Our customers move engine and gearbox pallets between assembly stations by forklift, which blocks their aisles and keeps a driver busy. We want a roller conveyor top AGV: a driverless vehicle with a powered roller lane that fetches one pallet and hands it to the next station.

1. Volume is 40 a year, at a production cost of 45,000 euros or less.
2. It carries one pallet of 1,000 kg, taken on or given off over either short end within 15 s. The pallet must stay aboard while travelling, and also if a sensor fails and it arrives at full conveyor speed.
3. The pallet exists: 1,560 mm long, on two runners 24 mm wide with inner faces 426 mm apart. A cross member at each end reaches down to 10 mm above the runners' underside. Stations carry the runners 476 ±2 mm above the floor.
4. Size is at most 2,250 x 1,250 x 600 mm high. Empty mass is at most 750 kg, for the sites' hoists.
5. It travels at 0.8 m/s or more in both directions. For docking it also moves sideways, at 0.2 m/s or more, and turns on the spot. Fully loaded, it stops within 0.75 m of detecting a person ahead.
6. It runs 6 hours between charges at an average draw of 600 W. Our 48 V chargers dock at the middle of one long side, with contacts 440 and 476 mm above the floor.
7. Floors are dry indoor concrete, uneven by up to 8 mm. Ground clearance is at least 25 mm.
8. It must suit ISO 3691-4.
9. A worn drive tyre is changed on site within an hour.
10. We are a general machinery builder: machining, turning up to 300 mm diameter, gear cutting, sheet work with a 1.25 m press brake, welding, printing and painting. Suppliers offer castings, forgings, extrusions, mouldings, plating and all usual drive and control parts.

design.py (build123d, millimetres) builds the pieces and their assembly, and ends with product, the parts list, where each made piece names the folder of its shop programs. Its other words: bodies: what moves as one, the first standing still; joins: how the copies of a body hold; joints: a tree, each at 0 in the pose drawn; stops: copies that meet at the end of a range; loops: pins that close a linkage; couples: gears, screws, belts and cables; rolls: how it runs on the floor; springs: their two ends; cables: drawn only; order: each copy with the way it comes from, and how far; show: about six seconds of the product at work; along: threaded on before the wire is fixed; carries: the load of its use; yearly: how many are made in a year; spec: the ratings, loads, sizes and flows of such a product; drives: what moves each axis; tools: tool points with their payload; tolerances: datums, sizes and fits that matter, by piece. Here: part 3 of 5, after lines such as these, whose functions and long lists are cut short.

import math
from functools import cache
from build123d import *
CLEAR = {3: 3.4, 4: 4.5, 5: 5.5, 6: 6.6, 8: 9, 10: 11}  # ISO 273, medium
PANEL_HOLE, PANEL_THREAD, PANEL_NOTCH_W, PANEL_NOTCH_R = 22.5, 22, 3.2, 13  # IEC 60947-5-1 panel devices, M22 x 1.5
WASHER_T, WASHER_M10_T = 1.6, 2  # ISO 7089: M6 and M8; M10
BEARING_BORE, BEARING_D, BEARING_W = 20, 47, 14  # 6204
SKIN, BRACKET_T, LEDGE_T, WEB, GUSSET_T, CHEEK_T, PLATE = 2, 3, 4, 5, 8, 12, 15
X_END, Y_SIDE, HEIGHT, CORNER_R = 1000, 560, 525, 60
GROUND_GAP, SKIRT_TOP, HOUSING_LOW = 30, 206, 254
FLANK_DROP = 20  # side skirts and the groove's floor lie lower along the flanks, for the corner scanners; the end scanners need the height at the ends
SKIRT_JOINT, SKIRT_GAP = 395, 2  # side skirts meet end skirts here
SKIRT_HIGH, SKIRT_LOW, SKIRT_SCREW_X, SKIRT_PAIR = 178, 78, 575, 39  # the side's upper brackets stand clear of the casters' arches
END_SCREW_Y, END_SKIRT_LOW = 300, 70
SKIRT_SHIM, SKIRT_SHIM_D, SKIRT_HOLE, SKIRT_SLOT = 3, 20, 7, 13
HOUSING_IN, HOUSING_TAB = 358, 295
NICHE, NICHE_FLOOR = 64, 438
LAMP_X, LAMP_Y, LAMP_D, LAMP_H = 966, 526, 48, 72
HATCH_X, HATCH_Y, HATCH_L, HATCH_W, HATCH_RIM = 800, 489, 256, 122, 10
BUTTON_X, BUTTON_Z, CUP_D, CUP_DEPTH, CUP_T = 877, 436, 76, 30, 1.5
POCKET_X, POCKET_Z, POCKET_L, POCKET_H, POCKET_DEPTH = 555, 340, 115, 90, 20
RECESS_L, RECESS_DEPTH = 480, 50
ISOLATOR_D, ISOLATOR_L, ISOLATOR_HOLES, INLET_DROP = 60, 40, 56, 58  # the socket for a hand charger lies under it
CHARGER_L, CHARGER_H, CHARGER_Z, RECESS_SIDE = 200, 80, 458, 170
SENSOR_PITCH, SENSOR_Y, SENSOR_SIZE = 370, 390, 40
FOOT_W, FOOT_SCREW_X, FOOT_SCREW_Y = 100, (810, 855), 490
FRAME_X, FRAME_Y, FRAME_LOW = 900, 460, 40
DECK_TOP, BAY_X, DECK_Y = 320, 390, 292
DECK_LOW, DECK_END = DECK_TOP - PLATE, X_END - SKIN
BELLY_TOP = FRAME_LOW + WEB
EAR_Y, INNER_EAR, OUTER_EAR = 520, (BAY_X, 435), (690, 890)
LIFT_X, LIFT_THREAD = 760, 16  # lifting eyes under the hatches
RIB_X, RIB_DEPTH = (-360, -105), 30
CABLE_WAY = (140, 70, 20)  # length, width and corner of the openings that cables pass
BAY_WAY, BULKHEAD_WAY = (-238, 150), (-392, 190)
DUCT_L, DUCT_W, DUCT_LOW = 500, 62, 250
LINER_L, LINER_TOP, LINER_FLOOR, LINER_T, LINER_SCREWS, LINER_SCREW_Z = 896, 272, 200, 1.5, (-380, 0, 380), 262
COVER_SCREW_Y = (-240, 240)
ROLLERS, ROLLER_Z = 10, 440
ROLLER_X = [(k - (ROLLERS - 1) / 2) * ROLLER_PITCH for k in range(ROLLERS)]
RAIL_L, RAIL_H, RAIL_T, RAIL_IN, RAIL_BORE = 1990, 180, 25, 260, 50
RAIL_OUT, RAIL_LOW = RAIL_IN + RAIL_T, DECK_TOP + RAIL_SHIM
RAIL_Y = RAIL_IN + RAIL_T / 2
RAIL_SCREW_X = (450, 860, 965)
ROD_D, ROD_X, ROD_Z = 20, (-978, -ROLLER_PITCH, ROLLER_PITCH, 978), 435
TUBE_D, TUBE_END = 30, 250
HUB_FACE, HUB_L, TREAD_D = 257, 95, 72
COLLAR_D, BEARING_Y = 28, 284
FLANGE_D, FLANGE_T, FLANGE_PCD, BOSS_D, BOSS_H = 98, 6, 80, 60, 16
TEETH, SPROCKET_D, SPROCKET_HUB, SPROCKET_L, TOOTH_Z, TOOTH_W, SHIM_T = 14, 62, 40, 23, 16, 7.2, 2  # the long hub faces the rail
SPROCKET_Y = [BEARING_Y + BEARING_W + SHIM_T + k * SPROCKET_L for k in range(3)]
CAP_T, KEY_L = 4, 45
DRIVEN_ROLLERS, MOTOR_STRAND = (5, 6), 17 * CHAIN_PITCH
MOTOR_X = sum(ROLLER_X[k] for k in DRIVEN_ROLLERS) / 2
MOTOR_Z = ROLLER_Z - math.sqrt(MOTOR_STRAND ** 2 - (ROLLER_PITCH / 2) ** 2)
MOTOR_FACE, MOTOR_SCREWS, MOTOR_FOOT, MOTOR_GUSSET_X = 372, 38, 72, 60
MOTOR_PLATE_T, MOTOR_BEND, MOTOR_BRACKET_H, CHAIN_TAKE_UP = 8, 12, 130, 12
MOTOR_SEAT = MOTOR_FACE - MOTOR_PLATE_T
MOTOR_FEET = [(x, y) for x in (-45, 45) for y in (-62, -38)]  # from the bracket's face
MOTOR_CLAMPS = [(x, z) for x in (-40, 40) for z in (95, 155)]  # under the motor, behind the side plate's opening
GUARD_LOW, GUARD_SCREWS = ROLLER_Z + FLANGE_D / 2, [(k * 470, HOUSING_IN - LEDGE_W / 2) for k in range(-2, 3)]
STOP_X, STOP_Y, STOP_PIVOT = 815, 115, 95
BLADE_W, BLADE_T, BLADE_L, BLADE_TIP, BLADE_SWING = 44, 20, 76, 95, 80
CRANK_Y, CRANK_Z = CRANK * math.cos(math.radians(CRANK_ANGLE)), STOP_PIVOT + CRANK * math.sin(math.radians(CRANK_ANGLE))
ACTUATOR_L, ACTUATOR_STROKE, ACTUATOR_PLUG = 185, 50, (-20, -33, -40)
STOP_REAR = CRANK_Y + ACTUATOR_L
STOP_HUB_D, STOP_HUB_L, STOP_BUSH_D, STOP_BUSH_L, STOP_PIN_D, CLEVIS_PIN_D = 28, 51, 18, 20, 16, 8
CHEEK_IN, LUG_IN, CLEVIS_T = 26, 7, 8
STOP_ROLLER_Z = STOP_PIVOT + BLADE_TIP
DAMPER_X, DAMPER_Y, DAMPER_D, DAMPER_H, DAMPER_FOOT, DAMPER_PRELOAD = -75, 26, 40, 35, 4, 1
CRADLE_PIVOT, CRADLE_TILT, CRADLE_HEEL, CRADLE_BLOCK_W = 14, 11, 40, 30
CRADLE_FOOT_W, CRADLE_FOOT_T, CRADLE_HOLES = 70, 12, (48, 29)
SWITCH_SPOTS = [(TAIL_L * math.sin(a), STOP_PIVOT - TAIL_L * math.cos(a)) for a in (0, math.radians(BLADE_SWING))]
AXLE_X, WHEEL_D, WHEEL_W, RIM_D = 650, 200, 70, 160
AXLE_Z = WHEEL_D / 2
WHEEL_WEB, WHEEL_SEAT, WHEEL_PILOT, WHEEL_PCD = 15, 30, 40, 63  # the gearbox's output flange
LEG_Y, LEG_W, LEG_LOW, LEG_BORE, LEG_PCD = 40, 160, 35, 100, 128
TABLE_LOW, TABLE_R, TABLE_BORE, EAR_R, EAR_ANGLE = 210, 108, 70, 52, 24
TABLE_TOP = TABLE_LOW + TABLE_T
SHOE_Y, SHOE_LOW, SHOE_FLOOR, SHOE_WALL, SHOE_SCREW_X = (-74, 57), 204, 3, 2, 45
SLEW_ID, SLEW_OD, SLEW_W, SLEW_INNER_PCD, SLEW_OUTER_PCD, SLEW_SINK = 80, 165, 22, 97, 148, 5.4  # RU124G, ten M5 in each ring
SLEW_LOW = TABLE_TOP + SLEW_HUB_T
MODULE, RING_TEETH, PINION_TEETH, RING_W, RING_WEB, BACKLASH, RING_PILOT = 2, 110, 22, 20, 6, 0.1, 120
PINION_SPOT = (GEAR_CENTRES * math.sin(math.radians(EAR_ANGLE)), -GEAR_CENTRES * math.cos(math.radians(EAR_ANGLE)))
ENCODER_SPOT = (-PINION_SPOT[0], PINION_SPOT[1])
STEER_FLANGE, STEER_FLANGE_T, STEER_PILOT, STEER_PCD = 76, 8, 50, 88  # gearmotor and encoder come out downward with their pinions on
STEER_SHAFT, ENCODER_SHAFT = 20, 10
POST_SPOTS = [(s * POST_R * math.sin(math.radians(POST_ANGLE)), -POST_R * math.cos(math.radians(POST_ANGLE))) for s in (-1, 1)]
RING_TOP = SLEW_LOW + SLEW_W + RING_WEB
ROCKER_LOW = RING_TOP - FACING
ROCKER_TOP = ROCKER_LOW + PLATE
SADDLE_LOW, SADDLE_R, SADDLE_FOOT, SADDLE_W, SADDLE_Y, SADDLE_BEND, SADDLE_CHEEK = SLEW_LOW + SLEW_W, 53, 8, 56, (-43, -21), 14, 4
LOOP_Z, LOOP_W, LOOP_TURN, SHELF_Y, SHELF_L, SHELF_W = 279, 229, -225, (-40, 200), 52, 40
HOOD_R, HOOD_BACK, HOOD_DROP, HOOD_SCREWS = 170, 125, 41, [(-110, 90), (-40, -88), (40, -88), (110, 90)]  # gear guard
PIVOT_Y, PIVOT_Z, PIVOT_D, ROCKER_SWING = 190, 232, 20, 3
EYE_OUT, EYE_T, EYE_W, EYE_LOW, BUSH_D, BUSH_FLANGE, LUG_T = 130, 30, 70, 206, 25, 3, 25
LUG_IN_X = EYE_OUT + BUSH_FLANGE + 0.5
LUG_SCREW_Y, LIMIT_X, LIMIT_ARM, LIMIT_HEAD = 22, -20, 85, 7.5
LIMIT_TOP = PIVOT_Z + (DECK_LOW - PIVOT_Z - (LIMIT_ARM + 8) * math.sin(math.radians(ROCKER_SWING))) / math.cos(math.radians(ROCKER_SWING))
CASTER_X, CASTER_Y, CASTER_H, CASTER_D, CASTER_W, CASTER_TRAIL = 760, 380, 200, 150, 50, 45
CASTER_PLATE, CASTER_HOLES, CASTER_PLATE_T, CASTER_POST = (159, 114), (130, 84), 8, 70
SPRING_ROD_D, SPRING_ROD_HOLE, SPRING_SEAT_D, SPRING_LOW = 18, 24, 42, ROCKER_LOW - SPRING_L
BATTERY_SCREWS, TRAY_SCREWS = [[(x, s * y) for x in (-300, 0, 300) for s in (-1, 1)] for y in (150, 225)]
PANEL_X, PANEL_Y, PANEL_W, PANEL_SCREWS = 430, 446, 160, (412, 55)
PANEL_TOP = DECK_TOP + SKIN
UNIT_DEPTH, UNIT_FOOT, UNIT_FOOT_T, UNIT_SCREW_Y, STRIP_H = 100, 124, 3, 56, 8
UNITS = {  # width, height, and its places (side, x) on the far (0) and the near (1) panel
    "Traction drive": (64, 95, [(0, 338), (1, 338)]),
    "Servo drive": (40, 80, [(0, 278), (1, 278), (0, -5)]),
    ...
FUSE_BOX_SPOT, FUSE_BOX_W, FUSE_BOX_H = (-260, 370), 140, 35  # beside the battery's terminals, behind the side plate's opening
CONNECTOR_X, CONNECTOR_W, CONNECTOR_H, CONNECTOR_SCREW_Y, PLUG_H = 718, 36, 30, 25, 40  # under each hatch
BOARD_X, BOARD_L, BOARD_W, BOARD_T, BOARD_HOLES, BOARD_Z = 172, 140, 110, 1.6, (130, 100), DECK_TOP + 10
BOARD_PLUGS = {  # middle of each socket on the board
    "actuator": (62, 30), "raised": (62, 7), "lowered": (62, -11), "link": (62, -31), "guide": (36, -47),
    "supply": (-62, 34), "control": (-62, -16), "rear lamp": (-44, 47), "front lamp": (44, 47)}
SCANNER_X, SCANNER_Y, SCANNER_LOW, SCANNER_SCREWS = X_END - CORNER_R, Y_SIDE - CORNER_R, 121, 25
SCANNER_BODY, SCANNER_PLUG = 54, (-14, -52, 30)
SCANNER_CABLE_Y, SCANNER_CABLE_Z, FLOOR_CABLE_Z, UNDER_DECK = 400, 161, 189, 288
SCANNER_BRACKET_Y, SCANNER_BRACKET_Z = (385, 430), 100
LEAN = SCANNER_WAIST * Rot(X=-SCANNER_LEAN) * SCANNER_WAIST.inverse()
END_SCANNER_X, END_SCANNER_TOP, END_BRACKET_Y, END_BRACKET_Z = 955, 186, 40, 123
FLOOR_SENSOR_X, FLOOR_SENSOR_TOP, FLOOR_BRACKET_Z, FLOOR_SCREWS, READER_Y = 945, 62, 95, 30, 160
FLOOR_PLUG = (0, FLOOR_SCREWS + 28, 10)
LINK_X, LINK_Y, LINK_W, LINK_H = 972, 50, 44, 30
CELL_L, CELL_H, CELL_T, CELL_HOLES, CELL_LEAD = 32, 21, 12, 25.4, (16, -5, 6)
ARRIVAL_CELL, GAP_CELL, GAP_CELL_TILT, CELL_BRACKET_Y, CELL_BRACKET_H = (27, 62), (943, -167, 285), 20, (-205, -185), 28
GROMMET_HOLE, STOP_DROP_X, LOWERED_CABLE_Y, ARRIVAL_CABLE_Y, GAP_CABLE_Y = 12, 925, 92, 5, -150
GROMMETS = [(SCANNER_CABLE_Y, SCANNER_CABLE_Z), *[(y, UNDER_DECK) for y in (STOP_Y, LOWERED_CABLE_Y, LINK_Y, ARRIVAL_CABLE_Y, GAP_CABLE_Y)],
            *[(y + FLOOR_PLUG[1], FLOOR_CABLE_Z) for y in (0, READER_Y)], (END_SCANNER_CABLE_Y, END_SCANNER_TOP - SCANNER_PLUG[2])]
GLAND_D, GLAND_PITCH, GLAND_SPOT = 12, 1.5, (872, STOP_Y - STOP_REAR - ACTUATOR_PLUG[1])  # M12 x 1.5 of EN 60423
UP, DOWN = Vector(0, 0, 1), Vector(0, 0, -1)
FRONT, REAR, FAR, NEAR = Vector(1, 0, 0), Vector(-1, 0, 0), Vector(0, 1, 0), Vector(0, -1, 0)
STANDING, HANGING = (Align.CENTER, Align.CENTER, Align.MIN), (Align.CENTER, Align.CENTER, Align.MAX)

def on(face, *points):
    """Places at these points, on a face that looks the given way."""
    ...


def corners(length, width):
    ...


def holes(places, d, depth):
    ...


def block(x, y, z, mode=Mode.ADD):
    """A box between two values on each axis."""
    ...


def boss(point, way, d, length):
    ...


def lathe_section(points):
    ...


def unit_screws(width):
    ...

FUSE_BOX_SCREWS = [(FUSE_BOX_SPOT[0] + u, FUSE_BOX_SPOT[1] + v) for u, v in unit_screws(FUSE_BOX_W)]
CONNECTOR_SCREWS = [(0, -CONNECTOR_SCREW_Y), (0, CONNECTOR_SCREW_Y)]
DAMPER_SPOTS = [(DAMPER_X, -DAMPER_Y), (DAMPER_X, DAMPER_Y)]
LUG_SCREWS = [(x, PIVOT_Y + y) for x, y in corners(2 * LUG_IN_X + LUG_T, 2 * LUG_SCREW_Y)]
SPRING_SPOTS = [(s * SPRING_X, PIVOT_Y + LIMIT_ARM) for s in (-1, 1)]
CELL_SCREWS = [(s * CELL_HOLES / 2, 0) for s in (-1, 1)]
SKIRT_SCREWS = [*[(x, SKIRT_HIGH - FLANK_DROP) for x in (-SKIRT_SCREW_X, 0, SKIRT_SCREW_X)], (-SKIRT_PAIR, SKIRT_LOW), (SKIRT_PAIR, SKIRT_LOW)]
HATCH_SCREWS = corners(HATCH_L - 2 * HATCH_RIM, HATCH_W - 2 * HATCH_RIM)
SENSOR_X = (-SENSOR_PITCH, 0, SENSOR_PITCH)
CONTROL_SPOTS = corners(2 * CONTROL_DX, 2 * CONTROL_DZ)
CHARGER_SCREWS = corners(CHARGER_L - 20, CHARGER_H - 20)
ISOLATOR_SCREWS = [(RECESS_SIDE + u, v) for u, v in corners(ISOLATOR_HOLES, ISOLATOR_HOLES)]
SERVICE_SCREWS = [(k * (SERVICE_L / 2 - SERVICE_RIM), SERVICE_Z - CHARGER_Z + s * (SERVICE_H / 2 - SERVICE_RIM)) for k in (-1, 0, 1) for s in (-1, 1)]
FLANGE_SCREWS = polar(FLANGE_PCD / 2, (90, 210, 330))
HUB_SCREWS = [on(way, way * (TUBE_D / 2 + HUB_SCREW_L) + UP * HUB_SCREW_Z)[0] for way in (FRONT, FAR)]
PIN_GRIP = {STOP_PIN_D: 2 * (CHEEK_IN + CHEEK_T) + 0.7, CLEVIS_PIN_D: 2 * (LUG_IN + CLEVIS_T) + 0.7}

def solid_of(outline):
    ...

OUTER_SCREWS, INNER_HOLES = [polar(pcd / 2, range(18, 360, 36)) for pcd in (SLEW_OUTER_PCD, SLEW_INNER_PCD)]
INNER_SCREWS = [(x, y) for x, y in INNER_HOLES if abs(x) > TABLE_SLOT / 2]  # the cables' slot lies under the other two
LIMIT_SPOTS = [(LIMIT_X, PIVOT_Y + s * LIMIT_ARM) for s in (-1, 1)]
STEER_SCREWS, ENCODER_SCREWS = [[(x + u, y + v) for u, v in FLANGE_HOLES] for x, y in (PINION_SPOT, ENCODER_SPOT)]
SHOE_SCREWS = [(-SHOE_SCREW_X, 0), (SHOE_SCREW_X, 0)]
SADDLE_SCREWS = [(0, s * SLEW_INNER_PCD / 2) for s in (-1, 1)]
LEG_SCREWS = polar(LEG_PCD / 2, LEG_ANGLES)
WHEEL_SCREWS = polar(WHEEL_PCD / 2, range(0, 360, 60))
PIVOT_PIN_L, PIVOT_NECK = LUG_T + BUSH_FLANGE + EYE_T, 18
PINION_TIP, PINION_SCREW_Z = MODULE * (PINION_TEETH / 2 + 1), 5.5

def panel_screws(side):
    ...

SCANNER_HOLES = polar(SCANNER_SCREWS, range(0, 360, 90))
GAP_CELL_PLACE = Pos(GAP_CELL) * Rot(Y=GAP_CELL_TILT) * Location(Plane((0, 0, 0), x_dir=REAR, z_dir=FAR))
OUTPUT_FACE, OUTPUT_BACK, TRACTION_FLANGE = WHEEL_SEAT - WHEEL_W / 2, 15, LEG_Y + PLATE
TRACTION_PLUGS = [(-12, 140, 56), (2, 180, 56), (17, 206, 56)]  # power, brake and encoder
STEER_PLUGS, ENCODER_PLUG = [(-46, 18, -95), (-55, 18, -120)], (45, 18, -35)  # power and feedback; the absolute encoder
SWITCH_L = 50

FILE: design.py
def make_fuse_box():
    return footed_case(FUSE_BOX_W, FUSE_BOX_H, finned=False)


def footed_case(width, high, finned):
    with BuildPart() as p:
        Box(width, UNIT_FOOT, UNIT_FOOT_T, align=STANDING)
        with BuildSketch():
            RectangleRounded(width, UNIT_DEPTH, 4)
        extrude(amount=high)
        Box(width - 10, UNIT_DEPTH - 6, high + STRIP_H, align=STANDING)  # sockets
        if finned:
            with Locations((width / 2, 0, 10)):
                with GridLocations(0, 10, 1, 9):  # cooling fins
                    Box(8, 6, high, align=STANDING, mode=Mode.SUBTRACT)
        holes(on(UP, *[(x, y, UNIT_FOOT_T) for x, y in unit_screws(width)]), CLEAR[4], UNIT_FOOT_T)
    return p.part


def make_housing_socket():
    with BuildPart() as p:
        Box(CONNECTOR_W, 2 * CONNECTOR_SCREW_Y + 12, 4, align=STANDING)
        with BuildSketch():
            RectangleRounded(CONNECTOR_W, CONNECTOR_W, 4)
        extrude(amount=CONNECTOR_H)
        holes(on(UP, (0, 0, CONNECTOR_H)), CONNECTOR_W - 8, 12)
        holes(on(UP, *[(u, v, 4) for u, v in CONNECTOR_SCREWS]), CLEAR[5], 4)
    return p.part


def make_housing_plug():
    return solid_of([(CONNECTOR_W / 2 - 4, -11), (CONNECTOR_W / 2 - 4, 0), (CONNECTOR_W / 2, 0), (CONNECTOR_W / 2, PLUG_H - 4), (CONNECTOR_W / 2 - 2, PLUG_H)])


BARREL_L = 30


def panel_device(outline):
    """What stands before the panel, on its threaded barrel."""
    with BuildPart() as p:
        revolve(lathe_section([(0, -BARREL_L), (PANEL_THREAD / 2, -BARREL_L), (PANEL_THREAD / 2, 0), *outline, (0, outline[-1][1])]), Axis.Z)
    return p.part


def make_panel_nut():
    with BuildPart() as p:
        with BuildSketch():
            RegularPolygon(14, 8, major_radius=False)
            Circle(PANEL_THREAD / 2, mode=Mode.SUBTRACT)
        extrude(amount=6)
    return p.part


def make_stop_button_body():
    return panel_device([(15, 0), (15, 8), (9, 10), (9, 20)])


def make_stop_button_head():
    with BuildPart() as p:
        revolve(lathe_section([(0, 20), (9, 20), (9, 14), (17, 14), (20, 16), (20, 24), (18, 27), (10, 29), (0, 29)]), Axis.Z)
    return p.part


def make_lamp_base():
    return panel_device([(LAMP_D / 2 - 1, 0), (LAMP_D / 2, 1), (LAMP_D / 2, 10)])


def make_lamp_lens():
    r = LAMP_D / 2
    return solid_of([(r, 10), (r, LAMP_H - 12), (r - 2, LAMP_H - 5), (r - 7, LAMP_H - 1), (r - 14, LAMP_H)])


def make_push_button():
    return panel_device([(13, 0), (13, 7), (10, 8), (10, 10), (8, 11)])


def make_key_switch():
    with BuildPart() as p:
        add(panel_device([(14, 0), (14, 11), (12, 13)]))
        block((-5, 5), (-1, 1), (6, 13), Mode.SUBTRACT)
        block((0.1 - PANEL_NOTCH_W / 2, PANEL_NOTCH_W / 2 - 0.1), (0, PANEL_NOTCH_R - 0.3), (0.3 - SKIN, 0))
    return p.part


def make_pendant_socket():
    with BuildPart() as p:
        add(panel_device([(16, 0), (16, 3), (14, 3), (14, 14)]))
        holes(on(UP, (0, 0, 14)), 20, 10)
    return p.part


def make_charging_socket():  # under its cap
    return panel_device([(16, 0), (16, 3), (14, 3), (14, 8), (15, 8), (15, 18), (13, 20)])


ISOLATOR_STUDS = [(s * 16, 0, -ISOLATOR_L - 14) for s in (-1, 1)]


def make_isolator():
    with BuildPart() as p:
        with BuildSketch():
            RectangleRounded(ISOLATOR_HOLES + 14, ISOLATOR_HOLES + 14, 6)
            with Locations(*corners(ISOLATOR_HOLES, ISOLATOR_HOLES)):
                Circle(CLEAR[5] / 2, mode=Mode.SUBTRACT)
        extrude(amount=6)
        add(solid_of([(ISOLATOR_D / 2, -ISOLATOR_L), (ISOLATOR_D / 2, 14), (24, 20)]))
        block((-6, 6), (-24, 24), (20, 36))
        for stud in ISOLATOR_STUDS:  # M10 studs with their lugs, under rubber boots
            boss(stud, UP, 22, 14)
    return p.part


def make_puck_stem():
    return panel_device([(20, 0), (20, 20)])


def make_radio_puck():
    return solid_of([(32, 20), (32, 36), (26, 44), (14, 47)])


def make_load_sensor():
    with BuildPart() as p:
        with BuildSketch():
            RectangleRounded(SENSOR_SIZE, SENSOR_SIZE + 6, 3)
        extrude(amount=4)
        Cylinder(PANEL_THREAD / 2, BARREL_L, align=HANGING)
        holes(on(UP, (-9, 0, 4), (9, 0, 4)), 13, 1.5)  # lenses
    return p.part


def make_photocell():  # it looks along its y
    with BuildPart() as p:
        with BuildSketch():
            RectangleRounded(CELL_L, CELL_H, 2)
            with Locations(*CELL_SCREWS):
                Circle(CLEAR[3] / 2, mode=Mode.SUBTRACT)
        extrude(amount=CELL_T)
        holes(on(FAR, *[(s * 5, CELL_H / 2, CELL_T / 2) for s in (-1, 1)]), 8, 1)  # lenses
    return p.part


CHARGER_GLAND, CONTACT, CONTACT_SPOTS = 12, (CHARGER_L - 56, 22, 10), [(0, -18, 22), (0, 18, 22)]


def make_charging_block():
    with BuildPart() as p:
        with BuildSketch():
            RectangleRounded(CHARGER_L, CHARGER_H, 6)
            with Locations(*CHARGER_SCREWS):
                Circle(CLEAR[5] / 2, mode=Mode.SUBTRACT)
        extrude(amount=10)
        Box(CHARGER_L - 40, CHARGER_H - 10, 28, align=STANDING)
        Cylinder(10, CHARGER_GLAND, align=HANGING)
        with Locations(*CONTACT_SPOTS):
            Box(*CONTACT, align=STANDING, mode=Mode.SUBTRACT)
    return p.part


def make_charging_contact():
    with BuildPart() as p:
        Box(*CONTACT, align=STANDING)
    return p.part


def scanner(turned):
    with BuildPart() as p:
        with BuildSketch():
            RectangleRounded(80, 80, 14, rotation=turned)
        extrude(amount=SCANNER_BODY)
        boss(SCANNER_PLUG, FAR, 14, 25)
        holes(on(DOWN, *[(x, y, 0) for x, y in SCANNER_HOLES]), 5, 10)
    return p.part


def make_scanner_window():
    return solid_of([(30, SCANNER_BODY), (30, SCANNER_BODY + 8), (35, SCANNER_BODY + 40), (35, SCANNER_BODY + 46), (32, SCANNER_BODY + 49)])


def floor_sensor(length, width):
    with BuildPart() as p:
        with BuildSketch():
            RectangleRounded(width, length, 4)
        extrude(amount=GROUND_GAP - FLOOR_SENSOR_TOP)
        boss(FLOOR_PLUG, DOWN, 12, 10)
        holes(on(UP, *[(0, s * FLOOR_SCREWS, 0) for s in (-1, 1)]), 5, 10)
    return p.part


def make_guide_sensor():
    return floor_sensor(180, 30)


def make_tag_reader():
    return floor_sensor(130, 60)


def make_cable_grommet():
    waist, rim, half = GROMMET_HOLE / 2, GROMMET_HOLE / 2 + 2.5, WEB / 2
    head = [(waist, half), (rim, half), (rim - 1, half + 2), (3, half + 2)]
    lip = [(3, -half - 3), (waist - 1, -half - 3), (waist + 0.8, -half - 0.5), (waist + 0.8, -half), (waist, -half)]
    with BuildPart() as p:
        revolve(lathe_section(head + lip), Axis.Z)
    return p.part


def make_edge_trim():
    length, width, r = CABLE_WAY
    with BuildPart() as p:
        with BuildSketch():
            RectangleRounded(length, width, r)
        extrude(amount=WEB / 2, both=True)
        with BuildSketch(Plane.XY.offset(WEB / 2), Plane.XY.offset(-WEB / 2 - 1.5)):
            RectangleRounded(length + 12, width + 12, r + 6)
        extrude(amount=1.5)
        with BuildSketch():
            RectangleRounded(length - 4, width - 4, r - 2)
        extrude(amount=WEB, both=True, mode=Mode.SUBTRACT)
    return p.part


def make_cable_gland():
    with BuildPart() as p:
        add(solid_of([(GLAND_D / 2, -8), (GLAND_D / 2, 5.5), (8.4, 5.5), (8.4, 16), (6, 22)]))
        with BuildSketch():
            RegularPolygon(7.5, 6, major_radius=False)
        extrude(amount=3.5)
        Hole(3.3)
    return p.part


def make_optical_link():
    with BuildPart() as p:
        Box(LINK_W, LINK_W, LINK_H, align=HANGING)
        holes(on(UP, (-14, 0, 0), (14, 0, 0)), CLEAR[5], LINK_H)
    return p.part


# ================================================================ where the copies stand
TURNS = [Location(), Rot(Z=180)]  # the front and the far side; the rear and the near side
FAR_SIDE, NEAR_SIDE = TURNS
ALONG_Y, AGAINST_Y = Location(Plane((0, 0, 0), x_dir=REAR, z_dir=FAR)), Location(Plane.XZ)  # the piece's y stays up
ALONG_X, AGAINST_X = on(FRONT, (0, 0, 0))[0], on(REAR, (0, 0, 0))[0]
AXLES = [turn * Pos(AXLE_X, 0) for turn in TURNS]
STOPS = [turn * Pos(STOP_X, STOP_Y, DECK_TOP) * Rot(Z=180) for turn in TURNS]
PANELS = [turn * Pos(0, PANEL_Y, DECK_TOP) for turn in TURNS]
POCKET = NEAR_SIDE * Pos(POCKET_X, Y_SIDE - POCKET_DEPTH, POCKET_Z) * ALONG_Y
RECESS = Pos(0, Y_SIDE - RECESS_DEPTH, CHARGER_Z) * ALONG_Y
SERVICE = RECESS * Pos(Z=SKIN)
MOTOR = Pos(MOTOR_X, MOTOR_FACE, MOTOR_Z)
CASTERS = [Pos(s * CASTER_X, s * t * CASTER_Y) for s in (1, -1) for t in (1, -1)]
NICHES = [Pos(X_END - NICHE, Y_SIDE - NICHE, NICHE_FLOOR), Pos(NICHE - X_END, Y_SIDE - NICHE, NICHE_FLOOR) * Rot(Z=90)]
CUPS = [Pos(s * BUTTON_X, Y_SIDE - CUP_DEPTH, BUTTON_Z) * ALONG_Y for s in (1, -1)]
LAMPS = [Pos(s * LAMP_X, LAMP_Y, NICHE_FLOOR) for s in (1, -1)]
HATCHES = [Pos(s * HATCH_X, HATCH_Y, HEIGHT) for s in (1, -1)]
LINERS = [Pos(s * FRAME_X / 2, FRAME_Y, -FLANK_DROP) for s in (1, -1)] + [Pos(FRAME_X, 0) * Rot(Z=-90)]
SKIRT_BRACKETS = [  # four on the side and four on the end, each with the holes of it that take a screw
    *[(Pos(x, FRAME_Y, z), [0]) for x, z in SKIRT_SCREWS[:3]], (Pos(0, FRAME_Y, SKIRT_LOW), [-SKIRT_PAIR, SKIRT_PAIR]),
    *[(Pos(FRAME_X, s * END_SCREW_Y, SKIRT_HIGH) * Rot(Z=-90), [0]) for s in (-1, 1)],
    *[(Pos(FRAME_X, s * SKIRT_JOINT, END_SKIRT_LOW) * Rot(Z=-90), [-SKIRT_PAIR, SKIRT_PAIR]) for s in (-1, 1)]]
SKIRT_SPOTS = [place * Pos(x, Y_SIDE - FRAME_Y) * ALONG_Y for place, used in SKIRT_BRACKETS for x in used]
MOTOR_BASE = Pos(MOTOR_X, MOTOR_SEAT, BELLY_TOP)
MOTOR_SPOTS = [MOTOR * place for place in on(NEAR, *[(x, -MOTOR_PLATE_T, z) for x, z in corners(2 * MOTOR_SCREWS, 2 * MOTOR_SCREWS)])]
CLAMP_SPOTS = on(FAR, *[(MOTOR_X + x, MOTOR_FACE, z) for x, z in MOTOR_CLAMPS])
RAIL_SPOTS = [(x, s * RAIL_Y) for x in RAIL_SCREW_X for s in (-1, 1)]
CONNECTORS = [Pos(s * CONNECTOR_X, HATCH_Y, DECK_TOP) for s in (1, -1)]
CRADLE_PIN = Pos(0, CHEEK_IN + CHEEK_T, CRADLE_PIVOT) * AGAINST_Y * Rot(Z=180)
END_SCANNER = Pos(END_SCANNER_X, 0, END_SCANNER_TOP) * Rot(Y=180)
FLOOR_BRACKETS = [FAR_SIDE * Pos(FRAME_X, 0), NEAR_SIDE * Pos(FRAME_X, 0), Pos(FRAME_X, READER_Y)]
FLOOR_SENSOR = Pos(FLOOR_SENSOR_X - FRAME_X, 0, FLOOR_SENSOR_TOP)
CONTROLS = [POCKET * Pos(x, y) for x, y in CONTROL_SPOTS]

PIVOTS = [Pos(0, PIVOT_Y, PIVOT_Z) * Rot(Z=a) for a in (0, 180)]
ROLLER_AXES = [Pos(x, 0, ROLLER_Z) for x in ROLLER_X]
ROLLER_ENDS = [axis * way for way in (ALONG_Y, AGAINST_Y) for axis in ROLLER_AXES]  # ten far ends, then ten near ends
LOOPS = [k for k in range(ROLLERS - 1) if k != DRIVEN_ROLLERS[0]]  # the rollers from which a short chain runs to the next
CHAINS = [Pos(x, SPROCKET_Y[k % 2] + TOOTH_Z, ROLLER_Z) * AGAINST_Y for k, x in enumerate(ROLLER_X)]
CAP_Y = [SPROCKET_Y[2]] * ROLLERS + [BEARING_Y + BEARING_W] * ROLLERS
CAPS = [end * Pos(Z=y) for end, y in zip(ROLLER_ENDS, CAP_Y)] + [Pos(MOTOR_X, SPROCKET_Y[1], MOTOR_Z) * AGAINST_Y]
CORNER_SCANNER = LEAN * Pos(SCANNER_X, SCANNER_Y, SCANNER_LOW)
ARRIVAL_CELLS = [stop * Location(Plane((CHEEK_IN + CHEEK_T, *ARRIVAL_CELL), x_dir=FAR, z_dir=FRONT)) for stop in STOPS]
BEHIND = Rot(X=180)


def within(frames, *places):
    return [frame * place for frame in frames for place in places]


def both(*places):
    return within(TURNS, *places)


def spots(points, z=0, face=UP):
    return on(face, *[(x, y, z) for x, y in points])


def meshed(spot):
    """Turns a pinion so that a gap of it faces the ring's tooth."""
    bearing = math.degrees(math.atan2(spot[1], spot[0]))
    return Pos(*spot) * Rot(Z=math.remainder(bearing * (1 + RING_TEETH / PINION_TEETH) + 180 + 180 / PINION_TEETH, 360 / PINION_TEETH))


PLACES = {
    # frame
    "Belly plate": [Pos(Z=FRAME_LOW)],
    "Bay wall": both(Pos(0, RAIL_OUT)),
    "Bay rib": both(*[Pos(x, RAIL_OUT - WEB - RIB_DEPTH / 2, BELLY_TOP) for x in RIB_X]),
    "Bulkhead": both(Pos(BAY_X, 0)),
    "Side plate": both(Pos(0, FRAME_Y)),
    "End plate": both(Pos(FRAME_X, 0)),
    "Deck plate": both(Pos(Z=DECK_LOW)),
    "Pivot lug": within(AXLES, *[pivot * Pos(LUG_IN_X + LUG_T / 2, 0) for pivot in PIVOTS]),
    "Lug screw": within(AXLES, *spots(LUG_SCREWS, EYE_LOW, DOWN)),
    "Frame caster post": within(CASTERS, Pos(Z=CASTER_H + PLATE)),
    "Caster pad": within(CASTERS, Pos(Z=CASTER_H)),
    "Skirt bracket": both(*[place for place, _ in SKIRT_BRACKETS]),
    "Skirt clinch nut": both(*within(SKIRT_SPOTS, Pos(Z=-SKIN - SKIRT_SHIM - BRACKET_T) * BEHIND)),
    "Belly clinch nut": spots(TRAY_SCREWS, BELLY_TOP) + within([MOTOR_BASE], *spots(MOTOR_FEET, -WEB, DOWN)),
    "Cable duct": both(Pos(BAY_X + WEB, 0, DUCT_LOW)),
    "Loop shelf": both(*[Pos(BAY_X + WEB, y, LOOP_Z) for y in SHELF_Y]),
    "Lifting eye": both(*spots([(s * LIFT_X, HATCH_Y) for s in (1, -1)], DECK_TOP)),
    "Edge trim": [Pos(BAY_WAY[0], RAIL_OUT - WEB / 2, BAY_WAY[1]) * ALONG_Y, NEAR_SIDE * Pos(BAY_X + WEB / 2, *BULKHEAD_WAY) * Rot(Y=90)],
    # skirt and groove
    "Side skirt": TURNS,
    "Skirt ledge": both(Pos(Z=SKIRT_TOP - FLANK_DROP - LEDGE_T), Pos(Z=GROUND_GAP)),
    "End skirt": both(Pos(X_END, 0)),
    "Skirt shim": both(*within(SKIRT_SPOTS, Pos(Z=-SKIN - SKIRT_SHIM))),
    "Skirt screw": both(*SKIRT_SPOTS),
    "Groove liner": both(*LINERS),
    "Liner screw": both(*within(LINERS, *on(FAR, *[(x, LINER_T, LINER_SCREW_Z) for x in LINER_SCREWS]))),
    "End cover": both(Pos(X_END, 0)),
    "End cover screw": both(*on(FRONT, *[(X_END, y, DECK_TOP - PLATE / 2) for y in COVER_SCREW_Y])),
    # housings
    "Far wall": [FAR_SIDE],
    "Near wall": [NEAR_SIDE],
    "Far top": [Pos(Z=HEIGHT - SKIN)],
    "Near top": [NEAR_SIDE * Pos(Z=HEIGHT - SKIN)],
    "Inner wall": both(Pos(0, HOUSING_IN)),
    "Housing ledge": both(Pos(0, Y_SIDE - SKIN, HOUSING_LOW)),
    "Guard ledge": [Pos(Z=GUARD_LOW)],
    "Housing foot": both(*[Pos(s * sum(FOOT_SCREW_X) / 2, (Y_SIDE + HOUSING_IN) / 2, DECK_TOP) for s in (1, -1)]),
    "Housing washer": both(*spots([(s * x, FOOT_SCREW_Y) for s in (1, -1) for x in FOOT_SCREW_X], DECK_TOP + BRACKET_T)),
    "Housing screw": both(*spots([(s * x, FOOT_SCREW_Y) for s in (1, -1) for x in FOOT_SCREW_X], DECK_TOP + BRACKET_T + WASHER_T)),
    "Lamp niche": both(*NICHES),
    "Lamp shelf": both(*NICHES),
    "Button cup": both(*CUPS),
    "Control pocket": [POCKET],
    "Charging recess": [Pos(0, Y_SIDE - RECESS_DEPTH)],
    "Hatch": both(*HATCHES),
    "Hatch screw": both(*within(HATCHES, *spots(HATCH_SCREWS, SKIN))),
    "Clinch nut": both(*within(HATCHES, *spots(HATCH_SCREWS, -SKIN, DOWN))),
    "Recess clinch nut": within([RECESS], *spots(SERVICE_SCREWS, -SKIN, DOWN)),
    "Service panel": [SERVICE],
    "Service clinch nut": within([SERVICE], *spots(CHARGER_SCREWS + ISOLATOR_SCREWS, -SKIN, DOWN)),
    "Service screw": within([SERVICE], *spots(SERVICE_SCREWS)),
    "Emergency stop": both(*CUPS),
    "Emergency stop button": both(*CUPS),
    "Lamp base": both(*LAMPS),
    "Lamp lens": both(*LAMPS),
    "Push button": CONTROLS[2:],
    "Key switch": [CONTROLS[1]],
    "Pendant socket": [CONTROLS[0]],
    "Load sensor": [Pos(x, SENSOR_Y, HEIGHT) for x in SENSOR_X],
    "Isolator": [SERVICE * Pos(RECESS_SIDE, 0)],
    "Isolator screw": within([SERVICE], *spots(ISOLATOR_SCREWS, 6)),
    "Puck stem": [SERVICE * Pos(-RECESS_SIDE, 0)],
    "Radio puck": [SERVICE * Pos(-RECESS_SIDE, 0)],
    "Charging block": [SERVICE],
    "Charging contact": [SERVICE * Pos(spot) for spot in CONTACT_SPOTS],
    "Charging screw": within([SERVICE], *spots(CHARGER_SCREWS, 10)),
    "Charging socket": [SERVICE * Pos(RECESS_SIDE, -INLET_DROP)],
    "Housing socket": both(*CONNECTORS),
    "Socket screw": both(*within(CONNECTORS, *spots(CONNECTOR_SCREWS, 4))),
    "Housing plug": both(*within(CONNECTORS, Pos(Z=CONNECTOR_H))),
    # conveyor
    "Rail": both(Pos(0, RAIL_IN, RAIL_LOW)),
    "Rail shim": both(*spots(RAIL_SPOTS, DECK_TOP)),
    "Rail washer": both(*spots(RAIL_SPOTS, DECK_LOW, DOWN)),
    "Rail screw": both(*spots(RAIL_SPOTS, DECK_LOW - WASHER_M10_T, DOWN)),
    "Cross rod": [Pos(x, 0, ROD_Z) * ALONG_Y for x in ROD_X],
    "Rod screw": both(*on(FAR, *[(x, RAIL_OUT, ROD_Z) for x in ROD_X])),
    "Roller tube": ROLLER_ENDS[:ROLLERS],
    "Roller hub": within(ROLLER_ENDS, Pos(Z=HUB_FACE) * Rot(Y=180)),
    "Hub set screw": within(ROLLER_ENDS, *[Pos(Z=HUB_FACE) * Rot(Y=180) * place for place in HUB_SCREWS]),
    "Chain journal": within(ROLLER_ENDS[:ROLLERS], Pos(Z=TUBE_END)),
    "Idle journal": within(ROLLER_ENDS[ROLLERS:], Pos(Z=TUBE_END)),
    "Bearing housing": within(ROLLER_ENDS, Pos(Z=RAIL_OUT)),
    "Flange screw": within(ROLLER_ENDS, *spots(FLANGE_SCREWS, RAIL_OUT + FLANGE_T)),
    "Bearing inner ring": within(ROLLER_ENDS, Pos(Z=BEARING_Y)),
    "Bearing outer ring": within(ROLLER_ENDS, Pos(Z=BEARING_Y)),
    "Support washer": within(ROLLER_ENDS[:ROLLERS], Pos(Z=BEARING_Y + BEARING_W)),
    "Key": within(ROLLER_ENDS[:ROLLERS], Pos(Z=(SPROCKET_Y[0] + SPROCKET_Y[2]) / 2)),
    "Sprocket": [end * Pos(Z=y + TOOTH_Z) for y in SPROCKET_Y[:2] for end in ROLLER_ENDS[:ROLLERS]] + [Pos(MOTOR_X, SPROCKET_Y[1] + TOOTH_Z, MOTOR_Z) * ALONG_Y],
    "End cap": CAPS,
    "End screw, thread lock": within(CAPS, Pos(Z=CAP_T)),
    "Chain": [CHAINS[k] for k in LOOPS],
    "Motor chain": [CHAINS[DRIVEN_ROLLERS[0]]],
    "Chain guard": [Pos(Z=GUARD_LOW)],
    "Guard screw": spots(GUARD_SCREWS, GUARD_LOW + SKIN),
    "Motor bracket": [MOTOR_BASE],
    "Motor gusset": [MOTOR_BASE * Pos(s * MOTOR_GUSSET_X, -MOTOR_PLATE_T, MOTOR_PLATE_T) for s in (-1, 1)],
    "Motor foot screw": within([MOTOR_BASE], *spots(MOTOR_FEET, MOTOR_PLATE_T)),
    "Motor plate": [MOTOR],
    "Conveyor gearmotor": [MOTOR],
    "Conveyor output": [MOTOR],
    "Motor screw": MOTOR_SPOTS,
    "Tension washer": CLAMP_SPOTS,
    "Tension screw": within(CLAMP_SPOTS, Pos(Z=WASHER_T)),
    # load stops
    "Cradle block": within(STOPS, Pos(Z=CRADLE_PIVOT)),
    "Cradle screw": within(STOPS, *spots(corners(*CRADLE_HOLES), CRADLE_FOOT_T)),
    "Cradle bush": within(STOPS, *[Pos(Z=CRADLE_PIVOT) * way * Pos(Z=STOP_HUB_L / 2 - STOP_BUSH_L) for way in (ALONG_Y, AGAINST_Y)]),
    "Cradle eye": within(STOPS, Pos(0, -CHEEK_IN - CHEEK_T), Pos(0, CHEEK_IN)),
    "Cradle pin": within(STOPS, CRADLE_PIN),
    "Cradle pin clip": within(STOPS, CRADLE_PIN * Pos(Z=PIN_GRIP[STOP_PIN_D] + 0.05)),
    "Stop damper": within(STOPS, *spots(DAMPER_SPOTS)),
    "Damper screw": within(STOPS, *spots(DAMPER_SPOTS, DAMPER_FOOT)),
    "Stop base": STOPS,
    "Stop cheek": within(STOPS, Pos(-CHEEK_IN - CHEEK_T, 0), Pos(CHEEK_IN, 0)),
    "Stop lug": within(STOPS, Pos(-LUG_IN - CLEVIS_T, STOP_REAR), Pos(LUG_IN, STOP_REAR)),
    "Stop blade": within(STOPS, Pos(Z=STOP_PIVOT)),
    "Stop hub": within(STOPS, Pos(Z=STOP_PIVOT) * ALONG_X),
    "Stop bush": within(STOPS, *[Pos(Z=STOP_PIVOT) * way * Pos(Z=STOP_HUB_L / 2 - STOP_BUSH_L) for way in (ALONG_X, AGAINST_X)]),
    "Stop roller stud": within(STOPS, Pos(Z=STOP_ROLLER_Z)),
    "Stop roller": within(STOPS, Pos(Z=STOP_ROLLER_Z)),
    "Stop pin": within(STOPS, Pos(CHEEK_IN + CHEEK_T, 0, STOP_PIVOT) * AGAINST_X),
    "Stop pin clip": within(STOPS, Pos(CHEEK_IN + CHEEK_T - PIN_GRIP[STOP_PIN_D] - 0.05, 0, STOP_PIVOT) * AGAINST_X),
    "Clevis pin": within(STOPS, *[Pos(LUG_IN + CLEVIS_T, y, CRANK_Z) * AGAINST_X for y in (CRANK_Y, STOP_REAR)]),
    "Clevis pin clip": within(STOPS, *[Pos(LUG_IN + CLEVIS_T - PIN_GRIP[CLEVIS_PIN_D] - 0.05, y, CRANK_Z) * AGAINST_X for y in (CRANK_Y, STOP_REAR)]),
    "Stop actuator": within(STOPS, Pos(0, STOP_REAR, CRANK_Z)),
    "Actuator rod": within(STOPS, Pos(0, CRANK_Y, CRANK_Z)),
    "Stop switch": within(STOPS, *on(REAR, *[(-BLADE_T / 2 - 2.5, y, z) for y, z in SWITCH_SPOTS])),
    "Switch nut": within(STOPS, *on(REAR, *[(-CHEEK_IN - CHEEK_T, y, z) for y, z in SWITCH_SPOTS])),
    "Arrival photocell": ARRIVAL_CELLS,
    "Arrival cell screw": within(ARRIVAL_CELLS, *spots(CELL_SCREWS, CELL_T)),
    # rockers and steered drive units
    "Rocker": within(AXLES, Pos(Z=ROCKER_LOW)),
    "Rocker eye": within(AXLES, *[pivot * Pos(EYE_OUT - EYE_T / 2, 0) for pivot in PIVOTS]),
    "Rocker bush": within(AXLES, *[pivot * Pos(EYE_OUT, 0) * AGAINST_X for pivot in PIVOTS]),
    "Rocker pin": within(AXLES, *[pivot * Pos(LUG_IN_X + LUG_T, 0) * AGAINST_X for pivot in PIVOTS]),
    "Pin set screw, thread lock": within(AXLES, *[pivot * on(DOWN, (LUG_IN_X + LUG_T / 2, 0, -PIVOT_NECK / 2 - 16))[0] for pivot in PIVOTS]),
    "Limit screw": within(AXLES, *spots(LIMIT_SPOTS, LIMIT_TOP - LIMIT_HEAD)),
    "Limit nut": within(AXLES, *spots(LIMIT_SPOTS, ROCKER_TOP)),
    "Spring rod": within(AXLES, *spots(SPRING_SPOTS, SPRING_LOW)),
    "Spring rod screw": within(AXLES, *spots(SPRING_SPOTS, DECK_TOP)),
    "Rocker spring": within(AXLES, *spots(SPRING_SPOTS, SPRING_LOW)),
    "Spring seat": within(AXLES, *spots(SPRING_SPOTS, SPRING_LOW - WEB)),
    "Spring seat screw": within(AXLES, *spots(SPRING_SPOTS, SPRING_LOW - WEB, DOWN)),
    "Steering stop": within(AXLES, *spots(POST_SPOTS, ROCKER_LOW)),
    "Steering stop screw": within(AXLES, *spots(POST_SPOTS, ROCKER_TOP)),
    "Gear guard": within(AXLES, Pos(Z=ROCKER_TOP)),
    "Gear guard screw": within(AXLES, *spots(HOOD_SCREWS, ROCKER_TOP + SKIN)),
    "Ring gear": within(AXLES, Pos(Z=RING_TOP)),
    "Slewing outer ring": within(AXLES, Pos(Z=SLEW_LOW)),
    "Slewing inner ring": within(AXLES, Pos(Z=SLEW_LOW)),
    "Outer ring screw": within(AXLES, *spots(OUTER_SCREWS, SLEW_LOW + SLEW_SINK, DOWN)),
    "Inner ring screw": within(AXLES, *spots(INNER_SCREWS, SLEW_LOW + SLEW_W - SLEW_SINK)),
    "Slew hub": within(AXLES, Pos(Z=TABLE_TOP)),
    "Turntable": within(AXLES, Pos(Z=TABLE_LOW)),
    "Cable shoe": within(AXLES, Pos(Z=SHOE_LOW)),
    "Shoe screw": within(AXLES, *spots(SHOE_SCREWS, SHOE_LOW, DOWN)),
    "Cable saddle": within(AXLES, Pos(Z=SADDLE_LOW)),
    "Saddle screw": within(AXLES, *spots(SADDLE_SCREWS, SADDLE_LOW + SADDLE_FOOT)),
    "Wheel leg": within(AXLES, Pos(0, LEG_Y, AXLE_Z)),
    "Leg gusset": within(AXLES, *[Pos(x, LEG_Y + PLATE, TABLE_LOW) for x in (-56, 56)]),
    "Traction gearmotor": within(AXLES, Pos(Z=AXLE_Z)),
    "Traction output": within(AXLES, Pos(Z=AXLE_Z)),
    "Traction screw": within(AXLES, *on(FAR, *[(x, TRACTION_FLANGE + 10, AXLE_Z + z) for x, z in LEG_SCREWS])),
    "Wheel hub": within(AXLES, Pos(0, -WHEEL_W / 2, AXLE_Z) * ALONG_Y),
    "Tyre": within(AXLES, Pos(0, -WHEEL_W / 2, AXLE_Z) * ALONG_Y),
    "Wheel screw, thread lock": within(AXLES, *on(NEAR, *[(x, OUTPUT_FACE - WHEEL_WEB, AXLE_Z + z) for x, z in WHEEL_SCREWS])),
    "Steering gearmotor": within(AXLES, Pos(*PINION_SPOT, TABLE_LOW)),
    "Steering output": within(AXLES, Pos(Z=TABLE_LOW) * meshed(PINION_SPOT)),
    "Steering motor screw": within(AXLES, *spots(STEER_SCREWS, TABLE_LOW - STEER_FLANGE_T, DOWN)),
    "Steering pinion": within(AXLES, Pos(Z=TABLE_TOP + 1) * meshed(PINION_SPOT)),
    "Steering encoder": within(AXLES, Pos(*ENCODER_SPOT, TABLE_LOW)),
    "Encoder shaft": within(AXLES, Pos(*ENCODER_SPOT, TABLE_LOW)),
    "Encoder screw": within(AXLES, *spots(ENCODER_SCREWS, TABLE_LOW - STEER_FLANGE_T, DOWN)),
    "Encoder pinion": within(AXLES, Pos(Z=TABLE_TOP + 1) * meshed(ENCODER_SPOT)),
    "Pinion set screw": within(AXLES, *[meshed(spot) * on(NEAR, (0, -shaft / 2 - 8, TABLE_TOP + 1 + PINION_SCREW_Z))[0]
                                        for spot, shaft in ((PINION_SPOT, STEER_SHAFT), (ENCODER_SPOT, ENCODER_SHAFT))]),
    "Caster plate": CASTERS,
    "Caster fork": CASTERS,
    "Caster wheel": within(CASTERS, Pos(-CASTER_TRAIL, 0, CASTER_D / 2) * ALONG_Y),
    "Caster screw": within(CASTERS, *spots(corners(*CASTER_HOLES), CASTER_H - CASTER_PLATE_T, DOWN)),
    # electrics
    "Fuse box": [Pos(*FUSE_BOX_SPOT, BELLY_TOP)],
    "Fuse box screw": spots(FUSE_BOX_SCREWS, BELLY_TOP + UNIT_FOOT_T),
    "Battery": [Pos(Z=FRAME_LOW)],
    "Battery tray": [Pos(Z=FRAME_LOW)],
    "Battery screw": spots(BATTERY_SCREWS, FRAME_LOW - WEB, DOWN),
    "Tray screw": spots(TRAY_SCREWS, FRAME_LOW - WEB, DOWN),
    "Power panel": PANELS[:1],
    "Control panel": PANELS[1:],
    "Panel washer": within(PANELS, *spots(corners(2 * PANEL_SCREWS[0], 2 * PANEL_SCREWS[1]), SKIN)),
    "Panel screw": within(PANELS, *spots(corners(2 * PANEL_SCREWS[0], 2 * PANEL_SCREWS[1]), SKIN + WASHER_T)),
    "Panel clinch nut": [place for side in (0, 1) for place in within([PANELS[side]], *spots(panel_screws(side), 0, DOWN))],
    **{name: [PANELS[side] * Pos(x, 0, SKIN) for side, x in where] for name, (_, _, where) in UNITS.items()},
    "Unit screw": [place for side in (0, 1) for place in within([PANELS[side]], *spots(panel_screws(side), SKIN + UNIT_FOOT_T))],
    "Interface board": within(PANELS, Pos(BOARD_X, 0, BOARD_Z - DECK_TOP)),
    "Board standoff": within(PANELS, *spots([(BOARD_X + x, y) for x, y in corners(*BOARD_HOLES)])),
    "Board screw": within(PANELS, *spots([(BOARD_X + x, y) for x, y in corners(*BOARD_HOLES)], BOARD_Z - DECK_TOP + BOARD_T)),
    "Scanner bracket": both(LEAN * Pos(FRAME_X, 0)),
    "Safety scanner": both(CORNER_SCANNER),
    "Scanner window": both(CORNER_SCANNER),
    "Scanner screw": both(*within([CORNER_SCANNER], *spots(SCANNER_HOLES, -WEB, DOWN))),
    "Scanner bracket screw": both(*within([LEAN], *on(FRONT, *[(FRAME_X + WEB, y, SCANNER_BRACKET_Z) for y in SCANNER_BRACKET_Y]))),
    "End scanner bracket": both(Pos(FRAME_X, 0)),
    "End scanner": both(END_SCANNER),
    "End scanner window": both(END_SCANNER),
    "End scanner screw": both(*spots([(END_SCANNER_X + x, y) for x, y in SCANNER_HOLES], END_SCANNER_TOP + WEB)),
    "End bracket screw": both(*on(FRONT, *[(FRAME_X + WEB, s * END_BRACKET_Y, END_BRACKET_Z) for s in (-1, 1)])),
    "Sensor bracket": FLOOR_BRACKETS,
    "Sensor bracket screw": within(FLOOR_BRACKETS, *on(FRONT, *[(BRACKET_T, s * FLOOR_SCREWS, FLOOR_BRACKET_Z) for s in (-1, 1)])),
    "Guide sensor": within(FLOOR_BRACKETS[:2], FLOOR_SENSOR),
    "Tag reader": within(FLOOR_BRACKETS[2:], FLOOR_SENSOR),
    "Sensor screw": within(FLOOR_BRACKETS, *[FLOOR_SENSOR * Pos(0, s * FLOOR_SCREWS, BRACKET_T) for s in (-1, 1)]),
    "Photocell bracket": TURNS,
    "Photocell bracket screw": both(*on(FRONT, *[(FRAME_X + BRACKET_T, y, UNDER_DECK) for y in CELL_BRACKET_Y])),
    "Gap photocell": both(GAP_CELL_PLACE),
    "Gap cell screw": both(*within([GAP_CELL_PLACE], *spots(CELL_SCREWS, CELL_T))),
    "Cable grommet": both(*on(FRONT, *[(FRAME_X - WEB / 2, y, z) for y, z in GROMMETS])),
    "Cable gland": both(Pos(*GLAND_SPOT, DECK_TOP)),
    "Optical link": both(Pos(LINK_X, LINK_Y, DECK_LOW)),
    "Link screw": both(*spots([(LINK_X + dx, LINK_Y) for dx in (-14, 14)], DECK_LOW - LINK_H, DOWN)),
}
PANEL_DEVICES = {"Emergency stop": CUP_T, "Lamp base": SKIN, "Push button": SKIN, "Key switch": SKIN, "Pendant socket": SKIN,
                 "Load sensor": SKIN, "Puck stem": SKIN, "Charging socket": SKIN}  # and the sheet that each is clamped to
PLACES["Panel nut"] = [place * Pos(Z=-sheet) * BEHIND for name, sheet in PANEL_DEVICES.items() for place in PLACES[name]]


# ================================================================ cables
# Rails
#   48 V, 100 A: battery > fuse box beside it > isolator > two contactors in series > distribution block, on 25 mm2
#   the first contactor closes; the precharge unit's relay and 22 Ohm then fill the drives' capacitors across the second, which closes at 44 V
#   from the block 40 A to each end's traction and steering drives, on 6 mm2, and 15 A to the conveyor's drive, on 1.5 mm2
#   48 V, ahead of the contactors, by the block's own 10 A way: converter > 24 V, 12 A > terminal blocks, 2 A and 4 A > controllers, boards, sensors and lamps
#   48 V, 60 A, on 16 mm2: charging block > the fuse box's charge contactor and 80 A fuse > battery. The vehicle controller closes that contactor only
#   when it stands at the charger, so the contacts are dead elsewhere, and whenever the isolator is off
#   48 V, 30 A, on 6 mm2: shrouded charging socket > the fuse box's 40 A fuse > battery, past contactor and isolator, so a hand charger revives a flat battery
#   the converter's remote input is switched on by the key and held by the vehicle controller, which lets go after an idle hour or at 15 % charge
# Loads and inputs
#   traction motors, 25 A, 60 A peak: traction drives, on a power and an encoder cable; the 24 V brake on its own, through that end's brake relay
#   steering motors, 5 A, 15 A peak: servo drives at the panels' ends, on a power and a feedback cable; the safety absolute encoder on its own
#   these six leads of each wheel are of drag-chain grade and unbroken; they plug in at the motors, and their bare ends are drawn through to the panel
#   conveyor motor, 10 A, 30 A peak: the middle servo drive, on a power cable; Hall encoder and 24 V brake on the feedback cable
#   stop actuators, 1.9 A: two relays on each interface board, which also takes their potentiometers and the stop switches
#   lamps and buzzers: MOSFETs on the interface boards; guide sensors and optical links pass through these boards
#   emergency stops (two channels each) and scanners: terminal blocks > trunk > safety controller, as do key switch and reset. A scanner's
#   field brings a braking ramp, then STO and the brakes; an emergency stop also drops the contactors. The boards' raise and lower lines pass
#   through the safety outputs too, so the load stops halt
#   wheel speeds and steering angles: looped through the drives to the safety controller, which picks the scanners' fields by them, trips on
#   overspeed, and allows only 0.3 m/s sideways, on the spot and in docking. The end scanners guard the way ahead; the corner ones the flanks
#   load sensors, tag reader, battery data, start button, pendant and radio: vehicle controller, which leads the drives by CAN
#   arrival cell and has left the near one and both gap cells, and gone when all are clear; until then no stop rises and the vehicle doesn't move
#   towing: at rest each brake relay joins its wheel's brake to the drive's brake output. A 24 V pack on the pendant socket, while the pendant's key
#   is held, pulls both relays in and feeds the brakes through them, with the vehicle dead; their third contacts tell the safety controller
# A housing's own leads end in the plugs under its hatches, and the frame's leads pass under the deck's ears, so a housing lifts off.
# The service panel's leads have bights of 300 behind the bulkhead, and are landed on its back while it stands before the window
MOTOR_CABLE, FEEDBACK_CABLE, PLUS, MINUS, SIGNAL = "#d9731a rubber", "#2f7d3a rubber", "#b3201b rubber", "black rubber", "#4b4d50 rubber"
BEND = 3.6  # radius in diameters
cables = []


def lay(frame, d, finish, *way):
    """Straight runs between corners, which are rounded; a name on the way is the body that carries the corners after it, a number the next corner's radius."""
    body, radius, stations = "chassis", BEND * d, []
    for item in way:
        if isinstance(item, str):
            body = item
        elif isinstance(item, (int, float)):
            radius = item
        elif not stations or (frame * Pos(item)).position != stations[-1][1]:
            stations.append((body, (frame * Pos(item)).position, radius))
            radius = BEND * d
    runs = [(b[1] - a[1]).normalized() for a, b in zip(stations, stations[1:])]
    through = [(*stations[0][:2], runs[0])]
    for (body, corner, radius), before, after in zip(stations[1:], runs, runs[1:]):
        reach = radius * math.tan(math.radians(before.get_angle(after)) / 2)
        through += [(body, corner - before * reach, before), (body, corner + after * reach, after)]
    through.append((*stations[-1][:2], runs[-1]))
    cables.append({"d": d, "finish": finish, "through": [[body, list(at), list(heading)] for body, at, heading in through]})


def socket(name, dx, y, n=0):
    _, high, where = UNITS[name]
    return Vector(where[n][1] + dx, y, PANEL_TOP + high + STRIP_H)


def board_socket(name):
    return Vector(BOARD_X, PANEL_Y, BOARD_Z + BOARD_T + 9) + BOARD_PLUGS[name]


def opposite(at):
    return Vector(-at.X, -at.Y, at.Z)


def arch(start, end, z):
    """Up from the start to the height z, across, and down to the end."""
    start, end = Vector(start), Vector(end)
    return [start, Vector(start.X, start.Y, z), Vector(end.X, end.Y, z), end]


def steps_from(start, **moves):
    """From a start, along one axis after another, to the values given."""
    way = [Vector(start)]
    for axis, value in moves.items():
        way.append(Vector(*[value if name == axis[0] else old for name, old in zip("xyz", way[-1])]))
    return way

def rising(way, end, z):
    return way[:-1] + arch(way[-1], end, z)


def behind(place, depth=BARREL_L):
    return (place * Pos(Z=-depth)).position


def wheel_loop(way, lane, d, y):
    """On from the shoe: up through the bearing, over the saddle, round the loop, along the shelves, and to where it rises into the housing."""
    z, back, radius = LOOP_Z + d / 2, -LOOP_W - lane, LOOP_W / 2 + lane - 1
    far = LOOP_TURN - radius
    way = [*way, (lane, min(way[-1].Y, SADDLE_RISER_Y), z), "chassis", radius, (lane, far, z), radius, (back, far, z),
           (back, DUCT_L / 2, z), (back + LOOP_JOG, DUCT_L / 2 + LOOP_JOG, z), (back + LOOP_JOG, y, z)]
    return [Vector(AXLE_X, 0) + item if isinstance(item, (tuple, Vector)) else item for item in way]


def under_ear(start, **moves):
    """Along the end plate, and back under the deck's ear to where it rises into the housing."""
    way = steps_from(start, **moves)
    return way + [Vector(EAR_RISER_X - UNDER_DECK + way[-1].Z, way[-1].Y, way[-1].Z)]


def plug(k, dx, dy):
    return (CONNECTORS[k] * Pos(dx, dy, CONNECTOR_H + PLUG_H)).position


def to_plug(way, k, dx, dy, z):
    """A housing's lead keeps inboard of the hatch, which leaves the lifting eye free."""
    end = plug(k, dx, dy)
    return way + [Vector(end.X, way[-1].Y, z), Vector(end.X, end.Y, z), end]


def from_socket(k, dy):
    s = (1, -1)[k]
    return steps_from((s * (CONNECTOR_X - CONNECTOR_W / 2), HATCH_Y + dy, DECK_TOP + CONNECTOR_H / 2), x=s * (CONNECTOR_X - 55))


EAR_RISER_X, SHOE_Z, SADDLE_RISER_Y, LOOP_JOG = OUTER_EAR[0] - 10, SHOE_LOW + SHOE_FLOOR + 5.5, -3, 72
TRACTION_LEADS = [[(x, y, AXLE_Z + z), (x, 118, AXLE_Z + z), (lane, 76, SHOE_Z), (lane, 10, SHOE_Z)] for (x, y, z), lane in zip(TRACTION_PLUGS, (-7, 1, 8))]
STEER_LEADS = [steps_from(Vector(*spot, TABLE_LOW) + at, z=SHOE_Z, y=-8) for spot, at in zip((PINION_SPOT, PINION_SPOT, ENCODER_SPOT), (*STEER_PLUGS, ENCODER_PLUG))]
WHEEL_CABLES = [  # diameter, lane on the saddle, socket, and the height at which it runs there
    (10, -12, socket("Traction drive", 20, 445), 465), (5, 3.5, socket("Brake relay", 0, 430), 400), (7, 19.5, socket("Traction drive", 20, 465), 455),
    (8, 11, socket("Servo drive", 10, 405), 478), (6, -3, socket("Servo drive", 10, 485), 445), (5, -20.5, socket("Servo drive", -10, 415), 486)]
# The wheels' leads are tied into their shoes, saddles and shelves; the others to the ducts and the panels' flanges. Ties and the units' plugs aren't drawn
FLOOR_PLUGS = [Vector(FLOOR_SENSOR_X, y, FLOOR_SENSOR_TOP) + FLOOR_PLUG for y in (0, READER_Y)]
STOP_LEADS = [(STOPS[0] * Pos(0, STOP_REAR, CRANK_Z) * Pos(ACTUATOR_PLUG)).position] + [behind(place, -SWITCH_L) for place in PLACES["Stop switch"][:2]]
